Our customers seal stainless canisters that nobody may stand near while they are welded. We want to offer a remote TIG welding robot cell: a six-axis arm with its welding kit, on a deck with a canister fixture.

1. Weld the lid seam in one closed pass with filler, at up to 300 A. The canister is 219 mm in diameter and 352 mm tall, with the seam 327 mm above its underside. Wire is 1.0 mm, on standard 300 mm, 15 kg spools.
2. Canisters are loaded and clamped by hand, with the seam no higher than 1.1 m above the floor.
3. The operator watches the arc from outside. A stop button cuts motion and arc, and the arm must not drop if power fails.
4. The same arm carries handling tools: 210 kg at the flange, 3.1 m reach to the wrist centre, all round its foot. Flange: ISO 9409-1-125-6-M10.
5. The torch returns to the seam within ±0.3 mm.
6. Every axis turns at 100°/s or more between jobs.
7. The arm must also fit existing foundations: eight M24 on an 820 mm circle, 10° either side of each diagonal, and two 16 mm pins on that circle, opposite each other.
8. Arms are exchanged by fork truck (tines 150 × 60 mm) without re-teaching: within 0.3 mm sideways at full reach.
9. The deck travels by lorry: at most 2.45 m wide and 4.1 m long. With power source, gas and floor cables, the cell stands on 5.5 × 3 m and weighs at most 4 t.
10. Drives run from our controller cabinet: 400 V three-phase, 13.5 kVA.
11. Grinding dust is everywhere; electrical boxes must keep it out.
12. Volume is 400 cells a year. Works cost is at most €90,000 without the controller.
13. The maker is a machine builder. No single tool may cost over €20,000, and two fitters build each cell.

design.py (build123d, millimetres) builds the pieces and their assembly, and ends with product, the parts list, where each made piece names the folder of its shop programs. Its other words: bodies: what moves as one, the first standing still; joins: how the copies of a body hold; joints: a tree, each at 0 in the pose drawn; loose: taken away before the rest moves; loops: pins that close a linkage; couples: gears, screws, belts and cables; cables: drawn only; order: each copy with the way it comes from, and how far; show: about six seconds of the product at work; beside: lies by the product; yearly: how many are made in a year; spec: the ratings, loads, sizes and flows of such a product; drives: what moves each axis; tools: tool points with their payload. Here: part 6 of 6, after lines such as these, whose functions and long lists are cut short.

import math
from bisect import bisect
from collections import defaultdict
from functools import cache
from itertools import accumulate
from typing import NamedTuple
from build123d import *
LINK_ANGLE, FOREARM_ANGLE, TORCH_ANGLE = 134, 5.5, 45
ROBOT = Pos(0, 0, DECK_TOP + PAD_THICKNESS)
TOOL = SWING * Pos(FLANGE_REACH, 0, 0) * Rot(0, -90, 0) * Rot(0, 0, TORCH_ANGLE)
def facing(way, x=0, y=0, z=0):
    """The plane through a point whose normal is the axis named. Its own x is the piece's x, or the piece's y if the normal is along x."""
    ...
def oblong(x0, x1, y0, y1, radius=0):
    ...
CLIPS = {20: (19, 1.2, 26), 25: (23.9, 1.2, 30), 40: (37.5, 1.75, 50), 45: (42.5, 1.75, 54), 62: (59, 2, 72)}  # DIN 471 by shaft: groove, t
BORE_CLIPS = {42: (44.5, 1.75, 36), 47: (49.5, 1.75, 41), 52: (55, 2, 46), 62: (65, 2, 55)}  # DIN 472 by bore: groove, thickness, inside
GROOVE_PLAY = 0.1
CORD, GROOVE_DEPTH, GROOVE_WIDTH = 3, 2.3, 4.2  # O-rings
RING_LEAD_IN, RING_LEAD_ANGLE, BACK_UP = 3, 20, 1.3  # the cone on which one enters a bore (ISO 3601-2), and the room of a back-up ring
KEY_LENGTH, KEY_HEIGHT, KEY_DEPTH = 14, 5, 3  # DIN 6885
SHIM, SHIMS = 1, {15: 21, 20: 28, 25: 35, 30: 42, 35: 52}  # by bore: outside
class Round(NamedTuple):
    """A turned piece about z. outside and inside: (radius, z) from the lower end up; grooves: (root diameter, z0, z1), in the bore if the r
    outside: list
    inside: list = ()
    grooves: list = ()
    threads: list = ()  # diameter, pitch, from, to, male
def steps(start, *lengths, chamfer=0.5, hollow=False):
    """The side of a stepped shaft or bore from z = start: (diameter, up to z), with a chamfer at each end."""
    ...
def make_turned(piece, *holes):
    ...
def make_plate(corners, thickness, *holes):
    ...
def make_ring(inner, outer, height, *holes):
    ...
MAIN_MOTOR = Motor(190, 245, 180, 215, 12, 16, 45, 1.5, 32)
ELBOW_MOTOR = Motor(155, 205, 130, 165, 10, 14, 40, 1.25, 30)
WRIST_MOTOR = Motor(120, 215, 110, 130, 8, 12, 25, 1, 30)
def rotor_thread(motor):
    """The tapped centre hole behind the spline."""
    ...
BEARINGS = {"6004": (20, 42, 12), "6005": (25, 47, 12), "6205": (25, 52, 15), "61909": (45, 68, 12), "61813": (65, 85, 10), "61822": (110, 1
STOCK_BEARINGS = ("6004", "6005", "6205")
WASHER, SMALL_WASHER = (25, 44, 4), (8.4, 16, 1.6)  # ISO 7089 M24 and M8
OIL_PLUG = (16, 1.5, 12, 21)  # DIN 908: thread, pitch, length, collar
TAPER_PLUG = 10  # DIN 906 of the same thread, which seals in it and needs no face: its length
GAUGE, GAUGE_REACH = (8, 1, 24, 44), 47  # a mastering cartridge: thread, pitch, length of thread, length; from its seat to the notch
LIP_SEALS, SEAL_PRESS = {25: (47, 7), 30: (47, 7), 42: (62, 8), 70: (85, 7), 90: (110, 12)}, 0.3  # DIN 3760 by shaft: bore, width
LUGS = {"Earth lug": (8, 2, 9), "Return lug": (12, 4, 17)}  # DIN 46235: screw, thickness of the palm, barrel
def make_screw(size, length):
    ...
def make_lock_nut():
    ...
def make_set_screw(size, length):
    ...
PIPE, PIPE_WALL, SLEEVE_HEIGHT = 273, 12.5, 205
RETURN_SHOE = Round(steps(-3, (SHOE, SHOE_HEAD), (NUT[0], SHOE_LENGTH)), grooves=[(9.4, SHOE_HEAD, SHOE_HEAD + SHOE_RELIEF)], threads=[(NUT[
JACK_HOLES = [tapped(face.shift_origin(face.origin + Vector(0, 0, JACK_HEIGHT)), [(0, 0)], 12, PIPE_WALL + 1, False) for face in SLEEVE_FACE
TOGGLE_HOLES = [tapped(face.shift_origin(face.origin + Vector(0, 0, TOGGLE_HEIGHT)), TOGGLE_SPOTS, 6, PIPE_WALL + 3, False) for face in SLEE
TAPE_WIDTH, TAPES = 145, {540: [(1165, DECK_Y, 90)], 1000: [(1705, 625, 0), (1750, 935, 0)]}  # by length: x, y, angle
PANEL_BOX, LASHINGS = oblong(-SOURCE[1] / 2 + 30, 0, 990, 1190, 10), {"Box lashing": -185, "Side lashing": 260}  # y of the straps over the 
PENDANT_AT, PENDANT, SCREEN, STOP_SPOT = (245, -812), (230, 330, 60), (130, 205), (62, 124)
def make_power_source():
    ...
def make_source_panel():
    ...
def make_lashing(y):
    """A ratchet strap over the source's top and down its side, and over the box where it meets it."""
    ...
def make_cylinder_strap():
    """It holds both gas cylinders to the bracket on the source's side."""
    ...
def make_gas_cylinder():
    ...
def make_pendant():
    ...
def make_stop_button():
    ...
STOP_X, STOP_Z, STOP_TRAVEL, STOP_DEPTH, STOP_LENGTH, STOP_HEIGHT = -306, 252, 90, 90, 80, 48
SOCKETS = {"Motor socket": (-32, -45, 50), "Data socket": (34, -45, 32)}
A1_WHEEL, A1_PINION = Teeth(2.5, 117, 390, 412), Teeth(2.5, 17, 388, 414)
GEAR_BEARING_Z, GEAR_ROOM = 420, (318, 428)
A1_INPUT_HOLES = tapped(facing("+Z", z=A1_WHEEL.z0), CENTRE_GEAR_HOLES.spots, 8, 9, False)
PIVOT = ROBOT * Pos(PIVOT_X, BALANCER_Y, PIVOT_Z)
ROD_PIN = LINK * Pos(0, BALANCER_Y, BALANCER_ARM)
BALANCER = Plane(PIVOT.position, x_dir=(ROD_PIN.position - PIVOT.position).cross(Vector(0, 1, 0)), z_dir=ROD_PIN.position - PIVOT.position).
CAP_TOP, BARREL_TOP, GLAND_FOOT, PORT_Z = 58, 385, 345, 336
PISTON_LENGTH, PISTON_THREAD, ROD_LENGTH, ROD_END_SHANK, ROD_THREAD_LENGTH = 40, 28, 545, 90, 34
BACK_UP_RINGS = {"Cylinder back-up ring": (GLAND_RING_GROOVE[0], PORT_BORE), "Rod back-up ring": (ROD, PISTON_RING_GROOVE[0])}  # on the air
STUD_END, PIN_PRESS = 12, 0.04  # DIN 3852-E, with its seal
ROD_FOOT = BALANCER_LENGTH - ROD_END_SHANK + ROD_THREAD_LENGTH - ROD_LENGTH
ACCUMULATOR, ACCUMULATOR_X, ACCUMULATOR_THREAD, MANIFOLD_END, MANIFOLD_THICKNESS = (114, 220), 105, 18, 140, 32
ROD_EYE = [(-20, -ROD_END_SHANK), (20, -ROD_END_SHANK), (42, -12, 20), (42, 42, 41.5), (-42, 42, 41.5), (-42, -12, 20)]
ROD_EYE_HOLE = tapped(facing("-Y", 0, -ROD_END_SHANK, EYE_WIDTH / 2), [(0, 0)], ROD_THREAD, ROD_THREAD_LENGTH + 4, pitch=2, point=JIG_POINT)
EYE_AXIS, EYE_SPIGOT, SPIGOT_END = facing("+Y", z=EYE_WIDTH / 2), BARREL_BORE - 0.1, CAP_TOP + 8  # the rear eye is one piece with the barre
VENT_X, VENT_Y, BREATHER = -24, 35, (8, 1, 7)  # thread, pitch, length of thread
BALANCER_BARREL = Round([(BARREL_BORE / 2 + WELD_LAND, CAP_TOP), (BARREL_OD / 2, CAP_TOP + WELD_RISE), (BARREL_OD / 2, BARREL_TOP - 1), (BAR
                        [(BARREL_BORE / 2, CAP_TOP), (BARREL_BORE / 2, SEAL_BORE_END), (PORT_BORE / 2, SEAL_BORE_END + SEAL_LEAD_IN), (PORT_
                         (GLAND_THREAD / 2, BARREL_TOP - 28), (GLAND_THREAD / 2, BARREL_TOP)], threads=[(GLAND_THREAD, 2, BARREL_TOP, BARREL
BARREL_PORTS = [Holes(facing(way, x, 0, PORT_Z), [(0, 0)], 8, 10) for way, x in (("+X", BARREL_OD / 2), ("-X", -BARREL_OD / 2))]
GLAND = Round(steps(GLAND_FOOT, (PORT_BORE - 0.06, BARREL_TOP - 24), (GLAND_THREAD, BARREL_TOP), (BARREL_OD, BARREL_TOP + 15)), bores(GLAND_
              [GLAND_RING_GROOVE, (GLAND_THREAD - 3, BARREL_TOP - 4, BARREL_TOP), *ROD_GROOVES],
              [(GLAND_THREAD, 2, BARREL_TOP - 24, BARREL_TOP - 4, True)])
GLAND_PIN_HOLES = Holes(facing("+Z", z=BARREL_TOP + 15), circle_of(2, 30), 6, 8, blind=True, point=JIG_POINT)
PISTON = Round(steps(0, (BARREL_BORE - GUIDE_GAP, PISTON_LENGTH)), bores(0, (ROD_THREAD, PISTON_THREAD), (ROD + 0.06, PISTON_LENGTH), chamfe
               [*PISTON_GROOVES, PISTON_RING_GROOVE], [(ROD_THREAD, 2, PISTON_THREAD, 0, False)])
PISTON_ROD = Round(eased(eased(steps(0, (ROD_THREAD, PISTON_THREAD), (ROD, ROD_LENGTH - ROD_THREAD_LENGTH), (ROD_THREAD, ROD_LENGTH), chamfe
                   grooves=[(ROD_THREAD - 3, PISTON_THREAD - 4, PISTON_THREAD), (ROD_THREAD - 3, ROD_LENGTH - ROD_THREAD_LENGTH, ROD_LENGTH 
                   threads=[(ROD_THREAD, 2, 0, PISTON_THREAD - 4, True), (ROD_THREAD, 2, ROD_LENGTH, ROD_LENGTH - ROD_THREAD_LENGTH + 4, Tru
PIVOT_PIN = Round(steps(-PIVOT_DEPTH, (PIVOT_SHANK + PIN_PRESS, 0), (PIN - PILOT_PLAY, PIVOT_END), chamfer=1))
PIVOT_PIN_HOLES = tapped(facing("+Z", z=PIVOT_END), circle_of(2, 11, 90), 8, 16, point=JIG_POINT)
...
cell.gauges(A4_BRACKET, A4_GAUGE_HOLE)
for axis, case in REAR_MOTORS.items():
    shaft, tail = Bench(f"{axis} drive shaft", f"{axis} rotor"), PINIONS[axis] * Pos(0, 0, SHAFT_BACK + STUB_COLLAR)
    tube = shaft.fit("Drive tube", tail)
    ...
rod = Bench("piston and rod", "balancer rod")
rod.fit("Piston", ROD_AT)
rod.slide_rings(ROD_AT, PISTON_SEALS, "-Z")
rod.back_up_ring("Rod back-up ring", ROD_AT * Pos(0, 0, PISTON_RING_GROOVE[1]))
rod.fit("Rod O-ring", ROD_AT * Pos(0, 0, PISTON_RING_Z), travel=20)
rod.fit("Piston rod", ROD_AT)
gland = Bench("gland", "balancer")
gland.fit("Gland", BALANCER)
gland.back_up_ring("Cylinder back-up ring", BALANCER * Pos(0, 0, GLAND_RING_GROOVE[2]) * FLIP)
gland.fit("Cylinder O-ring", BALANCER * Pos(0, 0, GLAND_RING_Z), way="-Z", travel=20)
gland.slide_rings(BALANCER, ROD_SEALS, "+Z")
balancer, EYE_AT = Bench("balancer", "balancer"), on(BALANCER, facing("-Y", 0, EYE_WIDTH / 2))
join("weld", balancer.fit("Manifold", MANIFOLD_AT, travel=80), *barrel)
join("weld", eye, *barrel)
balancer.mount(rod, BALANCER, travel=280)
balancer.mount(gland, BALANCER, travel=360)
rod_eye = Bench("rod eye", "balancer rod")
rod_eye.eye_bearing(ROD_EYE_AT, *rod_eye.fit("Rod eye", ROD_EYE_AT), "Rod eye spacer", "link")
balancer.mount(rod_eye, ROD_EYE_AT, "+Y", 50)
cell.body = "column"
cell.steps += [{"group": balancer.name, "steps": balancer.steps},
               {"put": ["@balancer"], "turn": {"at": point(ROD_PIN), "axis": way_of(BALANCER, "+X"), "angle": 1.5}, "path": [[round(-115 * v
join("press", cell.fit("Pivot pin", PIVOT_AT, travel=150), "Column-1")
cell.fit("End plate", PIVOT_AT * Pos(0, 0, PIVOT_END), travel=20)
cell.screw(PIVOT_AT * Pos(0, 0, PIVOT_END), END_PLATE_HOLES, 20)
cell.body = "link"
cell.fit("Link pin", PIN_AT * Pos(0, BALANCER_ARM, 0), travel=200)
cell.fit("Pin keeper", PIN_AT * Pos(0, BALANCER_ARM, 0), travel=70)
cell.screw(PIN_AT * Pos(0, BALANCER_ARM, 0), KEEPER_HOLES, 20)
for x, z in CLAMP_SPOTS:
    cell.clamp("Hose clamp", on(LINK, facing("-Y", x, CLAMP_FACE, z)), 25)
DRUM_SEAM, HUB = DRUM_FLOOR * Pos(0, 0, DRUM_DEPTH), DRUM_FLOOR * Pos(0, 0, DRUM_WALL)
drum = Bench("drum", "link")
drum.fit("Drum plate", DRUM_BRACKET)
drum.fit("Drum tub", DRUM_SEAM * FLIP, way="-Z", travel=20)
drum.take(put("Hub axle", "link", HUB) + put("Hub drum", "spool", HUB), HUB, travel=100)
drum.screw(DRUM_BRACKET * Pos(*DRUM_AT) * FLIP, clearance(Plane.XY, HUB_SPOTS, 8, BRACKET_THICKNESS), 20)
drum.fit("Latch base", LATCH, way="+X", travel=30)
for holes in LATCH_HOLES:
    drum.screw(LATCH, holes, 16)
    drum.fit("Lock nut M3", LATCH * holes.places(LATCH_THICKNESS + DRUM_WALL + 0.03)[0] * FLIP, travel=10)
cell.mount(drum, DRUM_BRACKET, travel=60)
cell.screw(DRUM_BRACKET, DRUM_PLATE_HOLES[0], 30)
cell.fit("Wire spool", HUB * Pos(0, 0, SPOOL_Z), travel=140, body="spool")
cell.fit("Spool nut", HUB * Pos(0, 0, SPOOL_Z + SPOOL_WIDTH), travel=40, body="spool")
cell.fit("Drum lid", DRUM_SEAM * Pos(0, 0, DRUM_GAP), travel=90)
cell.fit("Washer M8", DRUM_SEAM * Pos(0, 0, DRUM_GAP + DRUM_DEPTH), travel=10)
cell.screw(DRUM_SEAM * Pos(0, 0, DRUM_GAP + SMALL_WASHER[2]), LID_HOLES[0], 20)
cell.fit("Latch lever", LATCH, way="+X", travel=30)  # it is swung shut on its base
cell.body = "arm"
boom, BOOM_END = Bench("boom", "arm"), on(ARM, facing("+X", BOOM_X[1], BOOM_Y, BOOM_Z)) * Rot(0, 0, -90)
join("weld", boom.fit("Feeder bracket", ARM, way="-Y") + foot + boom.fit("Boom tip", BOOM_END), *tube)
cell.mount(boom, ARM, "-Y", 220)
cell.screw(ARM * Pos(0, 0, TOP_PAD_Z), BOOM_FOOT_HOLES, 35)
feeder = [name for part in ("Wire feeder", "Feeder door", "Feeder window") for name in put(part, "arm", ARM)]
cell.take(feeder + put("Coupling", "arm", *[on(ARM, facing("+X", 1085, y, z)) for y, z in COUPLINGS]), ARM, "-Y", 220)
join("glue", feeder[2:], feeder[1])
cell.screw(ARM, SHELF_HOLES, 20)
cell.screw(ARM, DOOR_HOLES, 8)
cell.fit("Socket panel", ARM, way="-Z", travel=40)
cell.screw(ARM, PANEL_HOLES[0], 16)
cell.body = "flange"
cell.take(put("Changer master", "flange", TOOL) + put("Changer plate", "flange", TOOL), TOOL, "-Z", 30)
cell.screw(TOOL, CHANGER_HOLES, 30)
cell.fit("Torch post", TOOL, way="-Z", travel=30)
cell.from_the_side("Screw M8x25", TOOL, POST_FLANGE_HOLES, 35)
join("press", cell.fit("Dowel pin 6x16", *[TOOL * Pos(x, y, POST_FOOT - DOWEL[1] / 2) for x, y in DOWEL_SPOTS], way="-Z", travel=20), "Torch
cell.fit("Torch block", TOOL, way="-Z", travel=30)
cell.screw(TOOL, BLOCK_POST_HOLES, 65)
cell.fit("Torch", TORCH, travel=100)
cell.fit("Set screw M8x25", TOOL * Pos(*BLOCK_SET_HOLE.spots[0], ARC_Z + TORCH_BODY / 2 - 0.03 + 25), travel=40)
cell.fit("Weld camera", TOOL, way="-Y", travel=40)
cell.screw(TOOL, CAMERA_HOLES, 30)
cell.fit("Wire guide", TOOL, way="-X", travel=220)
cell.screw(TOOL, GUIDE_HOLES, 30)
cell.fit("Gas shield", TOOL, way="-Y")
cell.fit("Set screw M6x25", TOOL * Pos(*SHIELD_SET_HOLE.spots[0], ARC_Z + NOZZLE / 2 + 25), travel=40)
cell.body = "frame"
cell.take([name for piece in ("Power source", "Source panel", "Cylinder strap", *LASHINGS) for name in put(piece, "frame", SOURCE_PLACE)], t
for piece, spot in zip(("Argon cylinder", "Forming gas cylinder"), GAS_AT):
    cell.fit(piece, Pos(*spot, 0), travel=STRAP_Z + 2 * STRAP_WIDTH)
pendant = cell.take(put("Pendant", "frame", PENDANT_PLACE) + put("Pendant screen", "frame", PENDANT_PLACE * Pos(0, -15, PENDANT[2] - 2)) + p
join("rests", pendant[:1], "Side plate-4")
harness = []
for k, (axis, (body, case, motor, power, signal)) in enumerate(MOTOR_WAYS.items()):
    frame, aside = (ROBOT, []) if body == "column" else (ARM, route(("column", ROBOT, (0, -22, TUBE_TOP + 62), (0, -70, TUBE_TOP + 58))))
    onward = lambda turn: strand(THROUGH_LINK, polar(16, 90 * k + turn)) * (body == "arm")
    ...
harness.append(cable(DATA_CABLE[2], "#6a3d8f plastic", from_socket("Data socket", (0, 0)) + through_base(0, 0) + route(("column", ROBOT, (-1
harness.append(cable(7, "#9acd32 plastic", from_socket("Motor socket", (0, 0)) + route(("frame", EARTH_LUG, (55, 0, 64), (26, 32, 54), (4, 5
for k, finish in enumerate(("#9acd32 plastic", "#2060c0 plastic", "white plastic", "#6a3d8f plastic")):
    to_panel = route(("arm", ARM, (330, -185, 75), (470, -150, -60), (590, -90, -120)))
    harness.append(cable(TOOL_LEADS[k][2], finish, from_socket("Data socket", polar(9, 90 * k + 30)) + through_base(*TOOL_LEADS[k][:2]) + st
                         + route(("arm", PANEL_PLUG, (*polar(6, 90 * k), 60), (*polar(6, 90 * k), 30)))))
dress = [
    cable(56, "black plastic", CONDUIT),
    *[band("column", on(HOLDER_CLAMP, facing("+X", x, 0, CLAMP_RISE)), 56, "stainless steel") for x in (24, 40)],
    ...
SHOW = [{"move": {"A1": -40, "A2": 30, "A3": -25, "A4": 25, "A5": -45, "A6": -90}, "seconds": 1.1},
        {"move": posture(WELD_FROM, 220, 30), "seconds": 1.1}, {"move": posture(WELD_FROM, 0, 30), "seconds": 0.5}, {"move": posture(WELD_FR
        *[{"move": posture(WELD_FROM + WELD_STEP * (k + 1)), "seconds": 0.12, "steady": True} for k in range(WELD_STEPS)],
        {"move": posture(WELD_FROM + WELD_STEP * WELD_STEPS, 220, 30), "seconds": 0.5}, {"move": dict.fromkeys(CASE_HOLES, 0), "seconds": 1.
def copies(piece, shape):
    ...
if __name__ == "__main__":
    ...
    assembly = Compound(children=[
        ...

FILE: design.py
        *copies("Piston guide band", make_slide_ring("Piston guide band")),  # Piston guide band
        *copies("Rod guide band", make_slide_ring("Rod guide band")),  # Rod guide band
        *copies("Rod seal", make_slide_ring("Rod seal")),  # Rod seal
        *copies("Rod wiper", make_slide_ring("Rod wiper")),  # Rod wiper
        *copies("Piston rod", make_turned(PISTON_ROD)),  # Piston rod
        *copies("Gland", make_turned(GLAND, GLAND_PIN_HOLES)),  # Gland
        *copies("Balancer barrel", make_turned(BALANCER_BARREL, *BARREL_PORTS)),  # Balancer barrel
        *copies("Manifold", make_manifold()),  # Manifold
        *copies("Balancer eye", make_balancer_eye()),  # Balancer eye
        *copies("Breather", make_breather()),  # Breather
        *copies("Eye bearing inner ring", make_eye_bearing_ring(False)),  # Eye bearing inner ring
        *copies("Eye bearing outer ring", make_eye_bearing_ring(True)),  # Eye bearing outer ring
        *copies("Pivot spacer", make_turned(eye_spacer("Pivot spacer"))),  # Pivot spacer
        *copies("Rod eye spacer", make_turned(eye_spacer("Rod eye spacer"))),  # Rod eye spacer
        *copies("Rod eye", make_eye(ROD_EYE, ROD_EYE_HOLE)),  # Rod eye
        *copies("Accumulator", make_accumulator()),  # Accumulator
        *copies("Pressure gauge", make_gauge()),  # Pressure gauge
        *copies("Fill valve", make_fill_valve()),  # Fill valve
        *copies("Bursting disc", make_bursting_disc()),  # Bursting disc

        *copies("Pivot pin", make_turned(PIVOT_PIN, PIVOT_PIN_HOLES)),  # Pivot pin
        *copies("End plate", make_turned(END_PLATE, END_PLATE_HOLES)),  # End plate
        *copies("Link pin", make_link_pin()),  # Link pin
        *copies("Pin keeper", make_pin_keeper()),  # Pin keeper
        *copies("Hose clamp", make_hose_clamp(CLAMP_BORE, CLAMP_RING, CLAMP_RISE, *CLAMP_FEET["Hose clamp"])),  # Hose clamp
        *copies("Harness clamp", make_hose_clamp(HARNESS_BORE, HARNESS_RING, HARNESS_RISE, *CLAMP_FEET["Harness clamp"])),  # Harness clamp
        *copies("Drum plate", make_plate(DRUM_PLATE, BRACKET_THICKNESS, *DRUM_PLATE_HOLES)),  # Drum plate
        *copies("Drum tub", make_drum_half((), TUB_HOLES)),  # Drum tub
        *copies("Hub axle", make_hub_axle()),  # Hub axle
        *copies("Hub drum", make_hub_drum()),  # Hub drum
        *copies("Latch base", make_latch_base()),  # Latch base
        *copies("Screw M3x16", make_screw(3, 16)),  # Screw M3x16
        *copies("Lock nut M3", make_lock_nut()),  # Lock nut M3
        *copies("Wire spool", make_spool()),  # Wire spool
        *copies("Spool nut", make_ring(SPOOL_BORE, 72, 10)),  # Spool nut
        *copies("Drum lid", make_drum_half(DRUM_RIDGES, LID_HOLES)),  # Drum lid
        *copies("Washer M8", make_ring(*SMALL_WASHER)),  # Washer M8
        *copies("Latch lever", make_latch_lever()),  # Latch lever
        *copies("Boom foot", make_plate(BOOM_FOOT, BOOM_FOOT_THICKNESS, BOOM_FOOT_HOLES)),  # Boom foot
        *copies("Boom", make_boom()),  # Boom
        *copies("Feeder bracket", make_feeder_bracket()),  # Feeder bracket
        *copies("Boom tip", make_plate(BOOM_TIP, BOOM_TIP_THICKNESS, BOOM_TIP_HOLES)),  # Boom tip
        *copies("Wire feeder", make_feeder()),  # Wire feeder
        *copies("Feeder door", make_feeder_door()),  # Feeder door
        *copies("Feeder window", make_feeder_window()),  # Feeder window
        *copies("Coupling", make_coupling()),  # Coupling
        *copies("Socket panel", make_socket_panel()),  # Socket panel
        *copies("Changer master", make_changer_master()),  # Changer master
        *copies("Changer plate", make_changer_plate()),  # Changer plate
        *copies("Torch post", make_turned(TORCH_POST, POST_FLANGE_HOLES, POST_FOOT_HOLES, POST_DOWEL_HOLES)),  # Torch post
        *copies("Dowel pin 6x16", make_turned(Round(steps(0, DOWEL)))),  # Dowel pin 6x16
        *copies("Torch block", make_torch_block()),  # Torch block
        *copies("Screw M8x65", make_screw(8, 65)),  # Screw M8x65
        *copies("Torch", make_torch()),  # Torch
        *copies("Set screw M8x25", make_set_screw(8, 25)),  # Set screw M8x25
        *copies("Weld camera", make_camera()),  # Weld camera
        *copies("Screw M5x30", make_screw(5, 30)),  # Screw M5x30
        *copies("Wire guide", make_wire_guide()),  # Wire guide
        *copies("Gas shield", make_gas_shield()),  # Gas shield
        *copies("Set screw M6x25", make_set_screw(6, 25)),  # Set screw M6x25
        *copies("Power source", make_power_source()),  # Power source
        *copies("Source panel", make_source_panel()),  # Source panel
        *copies("Cylinder strap", make_cylinder_strap()),  # Cylinder strap
        *copies("Box lashing", make_lashing(LASHINGS["Box lashing"])),  # Box lashing
        *copies("Side lashing", make_lashing(LASHINGS["Side lashing"])),  # Side lashing
        *copies("Argon cylinder", make_gas_cylinder()),  # Argon cylinder
        *copies("Forming gas cylinder", make_gas_cylinder()),  # Forming gas cylinder
        *copies("Pendant", make_pendant()),  # Pendant
        *copies("Pendant screen", make_plate(oblong(-SCREEN[0] / 2, SCREEN[0] / 2, -SCREEN[1] / 2, SCREEN[1] / 2), 1)),  # Pendant screen
        *copies("Stop button", make_stop_button()),  # Stop button
    ])


# ---------------------------------------------------------------- the product
ORANGE, DECK_PAINT, BLACK = "#e85a10 paint", "#f0501a paint", "black paint"
STEEL, SHEET, SHAFTING, GEARING, IRON, ALUMINIUM = "mild steel S235", "steel DC01", "alloy steel 42CrMo4", "case-hardening steel 16MnCr5", "ductile iron", "aluminium 6061-T6"
STRONG_STEEL = "structural steel S355"


def made(material, finish, *names, **words):
    return {name: {"folder": name.lower().replace(" ", "_"), "material": material, "finish": finish, **words} for name in names}


def bought(what, finish, grams=0, material="steel", **words):
    return {"bought": what, "finish": finish, "material": material, **({"grams": grams} if grams else {}), **words}


def thread(d, pitch, start, end, male):
    return {"male": male, "d": d, "pitch": pitch, "from": [0, 0, start], "to": [0, 0, end]}


def threads_in(*patterns):
    return [{"male": False, "d": h.d, "pitch": h.pitch, "from": point(place), "to": point(place, 0, 0, -h.depth)} for h in patterns if h.pitch for place in h.places()]


def motor_pieces(kind, motor, what, *grams):
    finishes = {"case": BLACK, "stator": "copper", "rotor": "steel", "brake": "blackened steel", "resolver": "steel", "bearing": "steel"}
    return {f"{kind} motor {part}": bought(what, finish, mass, threads=threads_in(rotor_thread(motor)) * (part == "rotor")) for (part, finish), mass in zip(finishes.items(), grams)}


def reducer_pieces(axis, what, *grams):
    holes = {"case": [A5_DOME_HOLES] * (axis == "A5"), "carrier": [CARRIER_HOLES[axis]], "disc": [], "bearing": [], "input": [A1_INPUT_HOLES] * (axis == "A1"), "input bearing": []}
    return {f"{axis} reducer {part}": bought(what, ORANGE if part == "case" else "steel", mass, threads=threads_in(*patterns)) for (part, patterns), mass in zip(holes.items(), grams)}


def standard(prefix, norm):
    return {name: {"bought": f"{norm} {name.split()[-1]}"} for name in PLACES if name.startswith(prefix)}


def hinge(name, parent, body, place, *limits, **words):
    return {"name": name, "type": "hinge", "on": parent, "moves": body, "at": point(place), "axis": way_of(place), **({"range": list(limits)} if limits else {}), **words}


def through_unit(follows, drive, ratio, *between):
    return {"follows": follows, "drive": drive, "ratio": ratio, "between": list(between), "unit": True}


def through_bevels(follows, drive, ratio, *between):
    return {"follows": follows, "drive": drive, "ratio": ratio, "between": list(between)}


def through_spurs(follows, drive, pinion, wheel, *between):
    return {"follows": follows, "drive": drive, "ratio": -wheel.count / pinion.count, "between": list(between)}


def drive(axis, motor, copy, rated, speed, **words):
    return {"joint": axis, "by": [f"{motor} motor stator-{copy}", f"{motor} motor rotor-{copy}"], "rated": rated, "peak": 2.5 * rated, "speed": speed, "brake": True, **words}


BEVELS, MITRES = "straight bevel gear m3, 22:33, hardened and lapped", "straight mitre gear m2.5, 17:17, hardened and lapped"
FEEDER, CHANGER, SPOOL_HUB = "four-roll cold wire feeder 42 V 100 W with gas valve", "tool changer for ISO 9409-1-125-6-M10, insulated, with signal module", "spool hub with friction brake"
SOURCE_UNIT, PENDANT_UNIT = "TIG power source 400 V 1000 A with water cooler", "teach pendant 24 V with stop button"
STOP_BUFFER = "polyurethane buffer 64 x 38 x 20, 92 Shore A, bonded to its steel plate"

product = {
    "name": "Remote TIG welding robot cell",
    "yearly": 400,
    "pieces": {
        **made(STEEL, DECK_PAINT, "Long beam", "Cross beam", "Seam beam", "Fixture plate", "Robot plate", "Side plate", "Base pad", "Fixture foot", "Pedestal", "Gusset", "Table"),
        **made(STEEL, DECK_PAINT, "Clamp sleeve", threads=threads_in(*JACK_HOLES, *TOGGLE_HOLES)),
        **made(IRON, BLACK, "Base"),
        **made(IRON, ORANGE, "Column", "Link arm", "Wrist neck", "Swing body"),
        **made("aluminium A356", ORANGE, "Forearm", "Wrist housing", "Dome"),
        **made("aluminium A356", BLACK, "Connector box tray", "Converter box tray"),
        **made(ALUMINIUM, ORANGE, "Motor flange", "Side cover"),
        **made(ALUMINIUM, BLACK, "Torch post", "Torch block", "Drum plate"),
        **made(STEEL, "zinc steel", "Right fork slot", "Left fork slot", "End plate", "Pin keeper", "Gauge bracket", "Pivot spacer", "Rod eye spacer"),
        **made(STEEL, "steel", "Cable tube", "Tube flange", "Bearing cartridge", "Bearing sleeve", "Thrust ring", "Pinion spacer"),
        **made(STEEL, BLACK, "Manifold", "Boom", "Boom foot", "Boom tip", "Feeder bracket", "Socket panel", "Conduit bracket"),
        **made(STRONG_STEEL, BLACK, "Balancer eye"),
        **made(STRONG_STEEL, BLACK, "Balancer barrel", threads=[thread(*t) for t in BALANCER_BARREL.threads]),
        **made(STEEL, BLACK, "Rod eye", threads=threads_in(ROD_EYE_HOLE)),
        **made("copper", "copper", "Return shoe", threads=[thread(*t) for t in RETURN_SHOE.threads]),
        **made(STEEL, "steel", "Gland", threads=[thread(*t) for t in GLAND.threads]),
        **made(STEEL, "steel", "Piston", threads=[thread(*t) for t in PISTON.threads]),
        **made(SHAFTING, "chrome", "Piston rod", threads=[thread(*t) for t in PISTON_ROD.threads]),
        **made(SHAFTING, "steel", "Centre gear", "A1 pinion", "Hollow shaft", "Cross shaft", "Tool flange", "Pivot pin", "Link pin"),
        **made(SHAFTING, "blackened steel", "Trailing stop"),
        **made(SHAFTING, "chrome", "Stop rail"),
        **made(GEARING, "steel", "Centre shaft", "A4 wheel", "A5 wheel", "A6 wheel", "A4 pinion", "A5 pinion", "A6 pinion", "Cross wheel", "Shaft stub"),
        **made(SHEET, BLACK, "Connector box hood", "Converter box hood"),
        **made("foam", "black rubber", "Connector box gasket", "Converter box gasket"),
        **made("ABS", "black plastic", "Drum tub", "Drum lid"),
        **made("rubber NBR", "black rubber", "Cover gasket"),
        **made("FR4", "green plastic", "Converter board"),
        **motor_pieces("Main", MAIN_MOTOR, "AC servo motor 400 V 5.5 kW, 28 N m at stall, 6000 rpm, with 24 V brake and resolver", 6500, 10000, 6000, 2500, 400, 350),
        **motor_pieces("Elbow", ELBOW_MOTOR, "AC servo motor 400 V 4.5 kW, 22 N m at stall, 6000 rpm, with 24 V brake and resolver", 4200, 6400, 3600, 1500, 300, 280),
        **motor_pieces("Wrist", WRIST_MOTOR, "AC servo motor 400 V 2.5 kW, 7 N m at stall, 7000 rpm, with 24 V brake and resolver", 2600, 3800, 2000, 800, 140, 120),
        **reducer_pieces("A1", "hollow cycloidal reducer 37.34:1, 4900 N m", 23500, 35000, 17000, 4400, 7500, 600),
        **reducer_pieces("A2", "cycloidal reducer 267:1, 7000 N m", 16500, 35000, 14000, 2500, 2000),
        **reducer_pieces("A3", "cycloidal reducer 252:1, 4900 N m", 9500, 18000, 7800, 1900, 2100),
        **reducer_pieces("A4", "hollow cycloidal reducer 73.67:1, 1225 N m", 4400, 6800, 2400, 1100, 1400),
        **reducer_pieces("A5", "cycloidal reducer 53.33:1, 1225 N m", 3900, 5000, 1700, 500, 600, 115),
        **reducer_pieces("A6", "cycloidal reducer 51.33:1, 784 N m", 5000, 2800, 650, 160, 170, 65),
        "A5 bevel pinion": bought(f"{BEVELS}: pinion", "steel", 380), "A5 bevel wheel": bought(f"{BEVELS}: wheel", "steel", 790), "Mitre gear": bought(MITRES, "steel", 110),
        **standard("Screw", "ISO4762"), **standard("Countersunk screw", "ISO10642"), **standard("Bolt", "ISO4017"), **standard("Washer", "ISO7089"),
        **standard("Set screw", "ISO4026"), **standard("Lock nut", "ISO10511"), **standard("Dowel pin", "ISO2338"),
        **{f"Bearing {size} {half} ring": bought(f"BEARING {size}" if size in STOCK_BEARINGS else f"ball bearing {size}", "steel") for size in BEARINGS for half in ("inner", "outer")},
        **{f"Circlip {shaft}": bought(f"circlip DIN 471 {shaft}", "blackened steel", material="spring steel", flexible=True) for shaft in CLIPS},
        **{f"Key {width}x{KEY_HEIGHT}x{KEY_LENGTH}": bought(f"parallel key DIN 6885 {width} x {KEY_HEIGHT} x {KEY_LENGTH}", "steel") for width in (5, 8)},
        **{name: {"bought": f"ORING {inner}x{CORD}"} for name, inner in O_RINGS.items()},
        "Needle bearing": bought("needle bearing HK2016", "steel", 16),
        **{f"Bore circlip {d}": bought(f"circlip DIN 472 {d}", "blackened steel", material="spring steel", flexible=True) for d in BORE_CLIPS},
        "Hard washer M14": bought("hardened washer ISO 7092 14", "zinc steel"),
        **{f"Lip seal {shaft}": bought(f"shaft seal {shaft} x {d} x {width} FKM", "black rubber", material="rubber FKM") for shaft, (d, width) in LIP_SEALS.items()},
        "Drive tube": bought("high-modulus carbon-fibre tube 30 x 26, cut to length", "black plastic", 285, "carbon fibre"),  # it whirls at 9,500 rpm, and runs at 6,900 at most
        **{kind: bought(f"tubular cable lug M{screw}", "tin", material="copper") for kind, (screw, _, _) in LUGS.items()},
        "Grommet": bought("split sealing grommet 44 for seven cables", "black rubber", material="rubber EPDM"),
        "Harness grommet": bought("split sealing grommet 84 for eleven cables", "black rubber", material="rubber EPDM"),
        "Window liner": bought("edge liner 70", "black rubber", material="rubber EPDM"),
        "Anchor cap": bought("flush blanking cap 34", "#f0501a plastic", material="TPE"),
        **{f"Eye bearing {half} ring": bought("spherical plain bearing GE 40 UK-2RS, hardened, sealed, PTFE-lined", "steel") for half in ("inner", "outer")},
        "Piston seal": bought("piston seal 63 x 52 x 4.2, with its energiser", "#2060c0 plastic", material="TPU"),
        "Rod seal": bought("rod seal 32 x 42.7 x 4.2, with its energiser", "#2060c0 plastic", material="TPU"), "Rod wiper": bought("rod wiper 32 x 40 x 5", "#2060c0 plastic", material="TPU"),
        **{name: bought(f"PTFE back-up ring {inner:g} x {outer:g} x {BACK_UP - GROOVE_PLAY:g}, scarf-cut", "white plastic", material="PTFE", flexible=True) for name, (inner, outer) in BACK_UP_RINGS.items()},
        **{f"{kind} guide band": bought(f"bronze-filled PTFE guide band {width} x 1.5, cut to length", "brown plastic", material="PTFE", flexible=True) for kind, width in (("Piston", 5.6), ("Rod", 9.7))},
        "Gauge cartridge": bought("mastering gauge cartridge M8x1 with its cap", "zinc steel", threads=[thread(*GAUGE[:2], 0, -GAUGE[2], True)]),
        "Taper plug": bought("taper screw plug DIN 906 M16x1.5, with sealant", "zinc steel", threads=[thread(*OIL_PLUG[:2], 0, -TAPER_PLUG, True)]),
        "Oil plug": bought("screw plug DIN 908 M16x1.5 with its seal", "zinc steel", threads=[thread(*OIL_PLUG[:2], 0, -OIL_PLUG[2], True)]),
        "Buffer plate": bought(STOP_BUFFER, "zinc steel"), "Buffer pad": bought(STOP_BUFFER, "black rubber", material="TPU"),
        "Rail buffer": bought("polyurethane spring ring 25 x 44 x 15, 92 Shore A", "black rubber", material="TPU"),
        "Rail bush": bought("wrapped bush ISO 3547 25 x 28 x 25, PTFE-lined", "bronze", material="phosphor bronze"),
        "Locating pin": bought("locating pin DIN 6321 B 16, hardened and ground", "steel"), "Flattened locating pin": bought("locating pin DIN 6321 C 16, hardened and ground", "steel"),
        **{f"Shim {bore_d}x{outside}": bought(f"shim ring {bore_d} x {outside}, picked from 0.5 to 1.5 thick", "steel", material="spring steel") for bore_d, outside in SHIMS.items()},
        "Bonded seal": bought("bonded seal 8.7 x 14 x 1, steel with an FKM lip", "zinc steel"), "End washer": bought("thick washer DIN 6340 8.4", "blackened steel"),
        "End cap": bought("sealing end cap 35 x 7 NBR", "black rubber", material="rubber NBR"), "Nut M12": bought("ISO4032 M12", "brass", material="brass"),
        "Breather": bought("breather M8x1 with a sintered filter", "brass", 8, "brass", threads=[thread(*BREATHER[:2], 0, -BREATHER[2], True)]),
        **{kind: bought(f"keyed round panel socket M{d}x1.5", "nickel", 3 * d, "brass", threads=[thread(d, 1.5, 0, -18, True)]) for kind, (_, _, d) in SOCKETS.items()},
        **{f"{kind} nut": bought(f"lock nut M{d}x1.5", "nickel", material="brass", threads=[thread(d, 1.5, 0, -5, False)]) for kind, (_, _, d) in SOCKETS.items()},
        "Accumulator": bought("diaphragm accumulator 1.4 l 330 bar", BLACK, 5200, threads=[thread(ACCUMULATOR_THREAD, 1.5, 0, -STUD_END, True)]),
        "Pressure gauge": bought("pressure gauge 400 bar", "chrome", 120, threads=[thread(12, 1.5, 0, -STUD_END, True)]),
        "Fill valve": bought("test coupling 400 bar", "zinc steel", 50, threads=[thread(12, 1.5, 0, -STUD_END, True)]),
        "Bursting disc": bought("bursting disc plug 330 bar", "zinc steel", 30, threads=[thread(12, 1.5, 0, -STUD_END, True)]),
        "Hose clamp": bought("conduit holder 66", "black plastic", 160, "PA6"), "Harness clamp": bought("cable bundle clamp 44 with rubber liner", "black plastic", 70, "PA6"),
        "Hub axle": bought(SPOOL_HUB, "steel", 700, threads=threads_in(*HUB_HOLES)),
        "Hub drum": bought(SPOOL_HUB, "black plastic", 250, "PA6", threads=[thread(SPOOL_BORE, 2, HUB_LENGTH - 18, SPOOL_Z + SPOOL_WIDTH - 1, True)]),
        "Spool nut": bought("spool nut M52x2", "black plastic", 25, "PA6", threads=[thread(SPOOL_BORE, 2, 0, 10, False)]),
        "Wire spool": bought("filler wire 1.0 mm, 15 kg on a 300 spool", "stainless steel", 15700, "stainless steel 316"),
        "Latch base": bought("draw latch", "black plastic", 30, "PA6"), "Latch lever": bought("draw latch", "black plastic", 50, "PA6"),
        "Wire feeder": bought(FEEDER, BLACK, 6500, threads=threads_in(FEEDER_HOLES, FEEDER_DOOR_HOLES)), "Feeder door": bought(FEEDER, "#d8d8d8 paint", 400),
        "Feeder window": bought(FEEDER, "clear", 60, "PC"), "Coupling": bought(FEEDER, "brass", 90, "brass"),
        "Changer master": bought(CHANGER, "aluminium", 3800, "aluminium"), "Changer plate": bought(CHANGER, "#b8a878 paint", 2100, "aluminium", threads=threads_in(CHANGER_POST_HOLES)),
        "Torch": bought("water-cooled TIG machine torch 400 A, electrode 3.2", "copper", 450, "copper"), "Wire guide": bought("cold wire guide", "copper", 300, "copper"),
        "Weld camera": bought("weld camera 24 V 5 W with angled lens", BLACK, 260, "aluminium"), "Gas shield": bought("trailing gas shield for 219 pipe", "brass", 500, "brass", threads=threads_in(SHIELD_SET_HOLE)),
        "Toggle clamp": bought("toggle clamp 2 kN", "zinc steel", 380), "Toggle grip": bought("toggle clamp 2 kN", "#d01818 plastic", 25, "PVC"),
        "Canister": bought("canister 219 with its lid", "stainless steel", material="stainless steel 316", prop=True),
        **{f"Tread tape {length}": bought(f"self-adhesive anti-slip tread {TAPE_WIDTH} x {length}", "#303030 plastic", material="PVC") for length in TAPES},
        "Power source": bought(SOURCE_UNIT, BLACK, 165000), "Source panel": bought(SOURCE_UNIT, "#c9c4c0 paint", 9000), "Cylinder strap": bought(SOURCE_UNIT, "#f0501a plastic", 300, "PET"),
        "Argon cylinder": bought("argon cylinder 50 l with regulator", "#1f6f78 paint", 78000), "Forming gas cylinder": bought("forming gas cylinder 50 l with regulator", "#c01818 paint", 74000),
        **{name: bought(SOURCE_UNIT, "#f0501a plastic", 250, "PET") for name in LASHINGS},
        "Pendant": bought(PENDANT_UNIT, "#2c2c2e plastic", 950, "ABS"), "Pendant screen": bought(PENDANT_UNIT, "#dfe5ea plastic", 140, "glass"), "Stop button": bought(PENDANT_UNIT, "#d01818 plastic", 20, "ABS"),
    },
    "bodies": dict(BODIES),

    "joins": JOINS,  # the sealant under motor flanges and box screws and the locker on threads aren't listed
    "joints": [  # the ranges are the bare arm's, from the pose as drawn; the controller's limits keep torch and wrist off the boom, the arm off the source and the fixture, and A6 within 200 degrees for the hoses
        hinge("A1", "frame", "column", A1_AT, -185, 185),
        hinge("A2", "column", "link", A2_CASE * FLIP, LINK_ANGLE - 140, LINK_ANGLE - 5),
        hinge("A3", "link", "arm", A3_CASE * FLIP, -120 - LINK_ANGLE + FOREARM_ANGLE, 155 - LINK_ANGLE + FOREARM_ANGLE),
        hinge("A4", "arm", "neck", A4_AT * FLIP, -350 - 180, 350 - 180),
        hinge("A5", "neck", "swing", A5_CARRIER * FLIP, -A5_RANGE - 90 - FOREARM_ANGLE, A5_RANGE - 90 - FOREARM_ANGLE),
        hinge("A6", "swing", "flange", A6_CARRIER, -350, 350),
        *[hinge(body, parent, body, place) for body, parent, place in (
            ("A1 input", "column", ROBOT * Pos(0, 0, GEAR_BEARING_Z)), ("A1 rotor", "column", A1_MOTOR), ("A2 rotor", "column", A2_MOTOR), ("A3 rotor", "arm", A3_MOTOR),
            *[(f"{axis} rotor", "arm", place * Pos(0, 0, PINION_CLIP_Z)) for axis, place in PINIONS.items()],
            ("A4 input", "arm", A4_AT * FLIP), ("A5 shaft", "arm", WRIST * Pos(0, 0, CARTRIDGE_BACK)), ("A6 shaft", "arm", WRIST * Pos(0, 0, HOUSING_FLOOR)), ("A5 input", "neck", A5_CARRIER * FLIP),
            *[(f"A6 cross shaft {k + 1}", "swing", place * Pos(0, 0, CROSS_BEARINGS[1])) for k, place in enumerate(CROSS)], ("A6 input", "swing", A6_CARRIER))],
        hinge("balancer pivot", "column", "balancer", on(PIVOT, facing("+Y")), -25, 3),
        {"name": "balancer stroke", "type": "slide", "on": "balancer", "moves": "balancer rod", "at": point(BALANCER, 0, 0, BARREL_TOP), "axis": way_of(BALANCER),
         "range": [SPIGOT_END - ROD_FOOT, GLAND_FOOT - PISTON_LENGTH - ROD_FOOT]},
        {"name": "canister", "type": "slide", "on": "frame", "moves": "canister", "at": point(TABLE_FACE), "axis": [0, 0, 1], "range": [0, SLEEVE_HEIGHT + 20], "loose": True},  # the three jack bolts are slackened first
        {"name": "trailing stop", "type": "slide", "on": "frame", "moves": "trailing stop", "at": point(STOP_AT), "axis": [0, 1, 0], "range": [-STOP_TRAVEL, STOP_TRAVEL]},  # it lies free, and the column's lug takes it along
        hinge("wire spool", "link", "spool", HUB, holds_by=["Hub drum-1", "Hub axle-1"]),
    ],
    "loops": [{"between": ["balancer rod", "link"], "at": point(ROD_PIN), "axis": [0, 1, 0]}],
    "couples": [  # A4 also turns the A5 and A6 trains, and A5 the A6 train, which the controller makes up for; each train follows its own axis only
        through_unit("A1 input", "A1", 37.34, "A1 reducer input-1", "A1 reducer carrier-1"),
        through_spurs("A1 rotor", "A1 input", A1_PINION, A1_WHEEL, "A1 pinion-1", "Centre gear-1"),
        through_unit("A2 rotor", "A2", 267, "A2 reducer input-1", "A2 reducer case-1"),
        through_unit("A3 rotor", "A3", -252, "A3 reducer input-1", "A3 reducer carrier-1"),
        through_unit("A4 input", "A4", 73.67, "A4 reducer input-1", "A4 reducer carrier-1"),
        through_unit("A5 input", "A5", -53.33, "A5 reducer input-1", "A5 reducer case-1"),
        through_bevels("A5 shaft", "A5 input", -A5_BEVEL_WHEEL.count / A5_BEVEL_PINION.count, "A5 bevel pinion-1", "A5 bevel wheel-1"),
        through_unit("A6 input", "A6", 51.33, "A6 reducer input-1", "A6 reducer carrier-1"),
        through_bevels("A6 cross shaft 2", "A6 input", 1, "Mitre gear-3", "Mitre gear-4"),
        through_spurs("A6 cross shaft 1", "A6 cross shaft 2", CROSS_WHEEL, CROSS_WHEEL, "Cross wheel-1", "Cross wheel-2"),
        through_bevels("A6 shaft", "A6 cross shaft 1", 1, "Mitre gear-1", "Mitre gear-2"),
        *[through_spurs(f"{axis} rotor", shaft, WRIST_PINION, WRIST_WHEEL, f"{axis} pinion-1", f"{axis} wheel-1") for axis, shaft in zip(PINIONS, ("A4 input", "A5 shaft", "A6 shaft"))],
    ],
    # Rated is the lesser of the reducer's rating and what the motor gives through it. The brakes hold 55, 32 and 13 N m on the main, elbow and wrist motors.
    # At the axes' full speeds the motors of A1 to A6 turn 5270, 5120, 4700, 6590, 6880 and 5620 rpm; their torque falls off above a third to a half of that.
    "drives": [drive("A1", "Main", 1, 4900, 123), drive("A2", "Main", 2, 6500, 115), drive("A3", "Elbow", 1, 4900, 112),
               drive("A4", "Wrist", 1, 1225, 179), drive("A5", "Wrist", 2, 1225, 172, **{"with": "A4"}), drive("A6", "Wrist", 3, 784, 219, **{"with": "A5"})],
    "tools": [{"on": "Tool flange-1", "at": point(TOOL), "payload_kg": 210}],
    # Supply, from the controller's cabinet (400 V, three phases, 13.5 kVA), which is left out:
    #   drives, 600 V DC link, through the motor socket: A1 and A2 23 A (58 A peak) on 4 x 4 mm2, A3 17 A (42 A peak) on 4 x 2.5 mm2, A4 to A6 8 A (20 A peak) on 4 x 1.5 mm2; one black cable a motor
    #   brakes, 24 V 6 A from the drives' brake outputs: a pair of cores in each motor's cable, 1.3 A on A1 to A3 and 0.7 A on A4 to A6; they close without power
    #   earth: a core in each motor's cable, and 16 mm2 from the motor socket to a screw of its own in the base
    #   converter board, 24 V 0.7 A from the cabinet's battery-backed rail and the data link, through the data socket and the violet cable; a green cable takes each resolver and winding thermistor to its plug, J2 to J7
    #     it gives all six angles together 8000 times a second, and keeps the motors' turns and the mastered zeros while the power is off and the brakes are shut
    #   tool signals, 24 V 2 A, through the data socket and the four leads in the conduit to the socket panel on the forearm
    #   pendant, 24 V 0.5 A; its stop button opens both safety channels, which take the drives' power away, close the brakes and put the arc out
    #   the pendant's cable goes to the cabinet, and only from there to the data socket
    # From the welding source (400 V, fused and earthed in its own mains lead, which is left out): weld current to 300 A, argon, coolant and 42 V 4 A for the feeder in the first sleeve, on through the torch pack;
    #   camera, 24 V 0.2 A, and shield gas in the second, through the tool changer; the current returns on 70 mm2 from the copper shoe on the canister, so that none crosses a bearing
    "cables": harness + dress,
    "order": cell.steps,
    "show": SHOW,
    "beside": ["Power source-1", "Source panel-1", "Cylinder strap-1", "Box lashing-1", "Side lashing-1", "Argon cylinder-1", "Forming gas cylinder-1"],
    "spec": {"grams": 3550000, "volts": 400, "watts": 13500, "loads": [{"in": "Balancer barrel-1", "bar": 330}],  # the arm's 1130 kg; deck, fixture, welding kit, source and gas are an estimate
             "mates": [["Tool flange-1", "PCD 125"], ["Base-1", "PCD 820"]]},
}
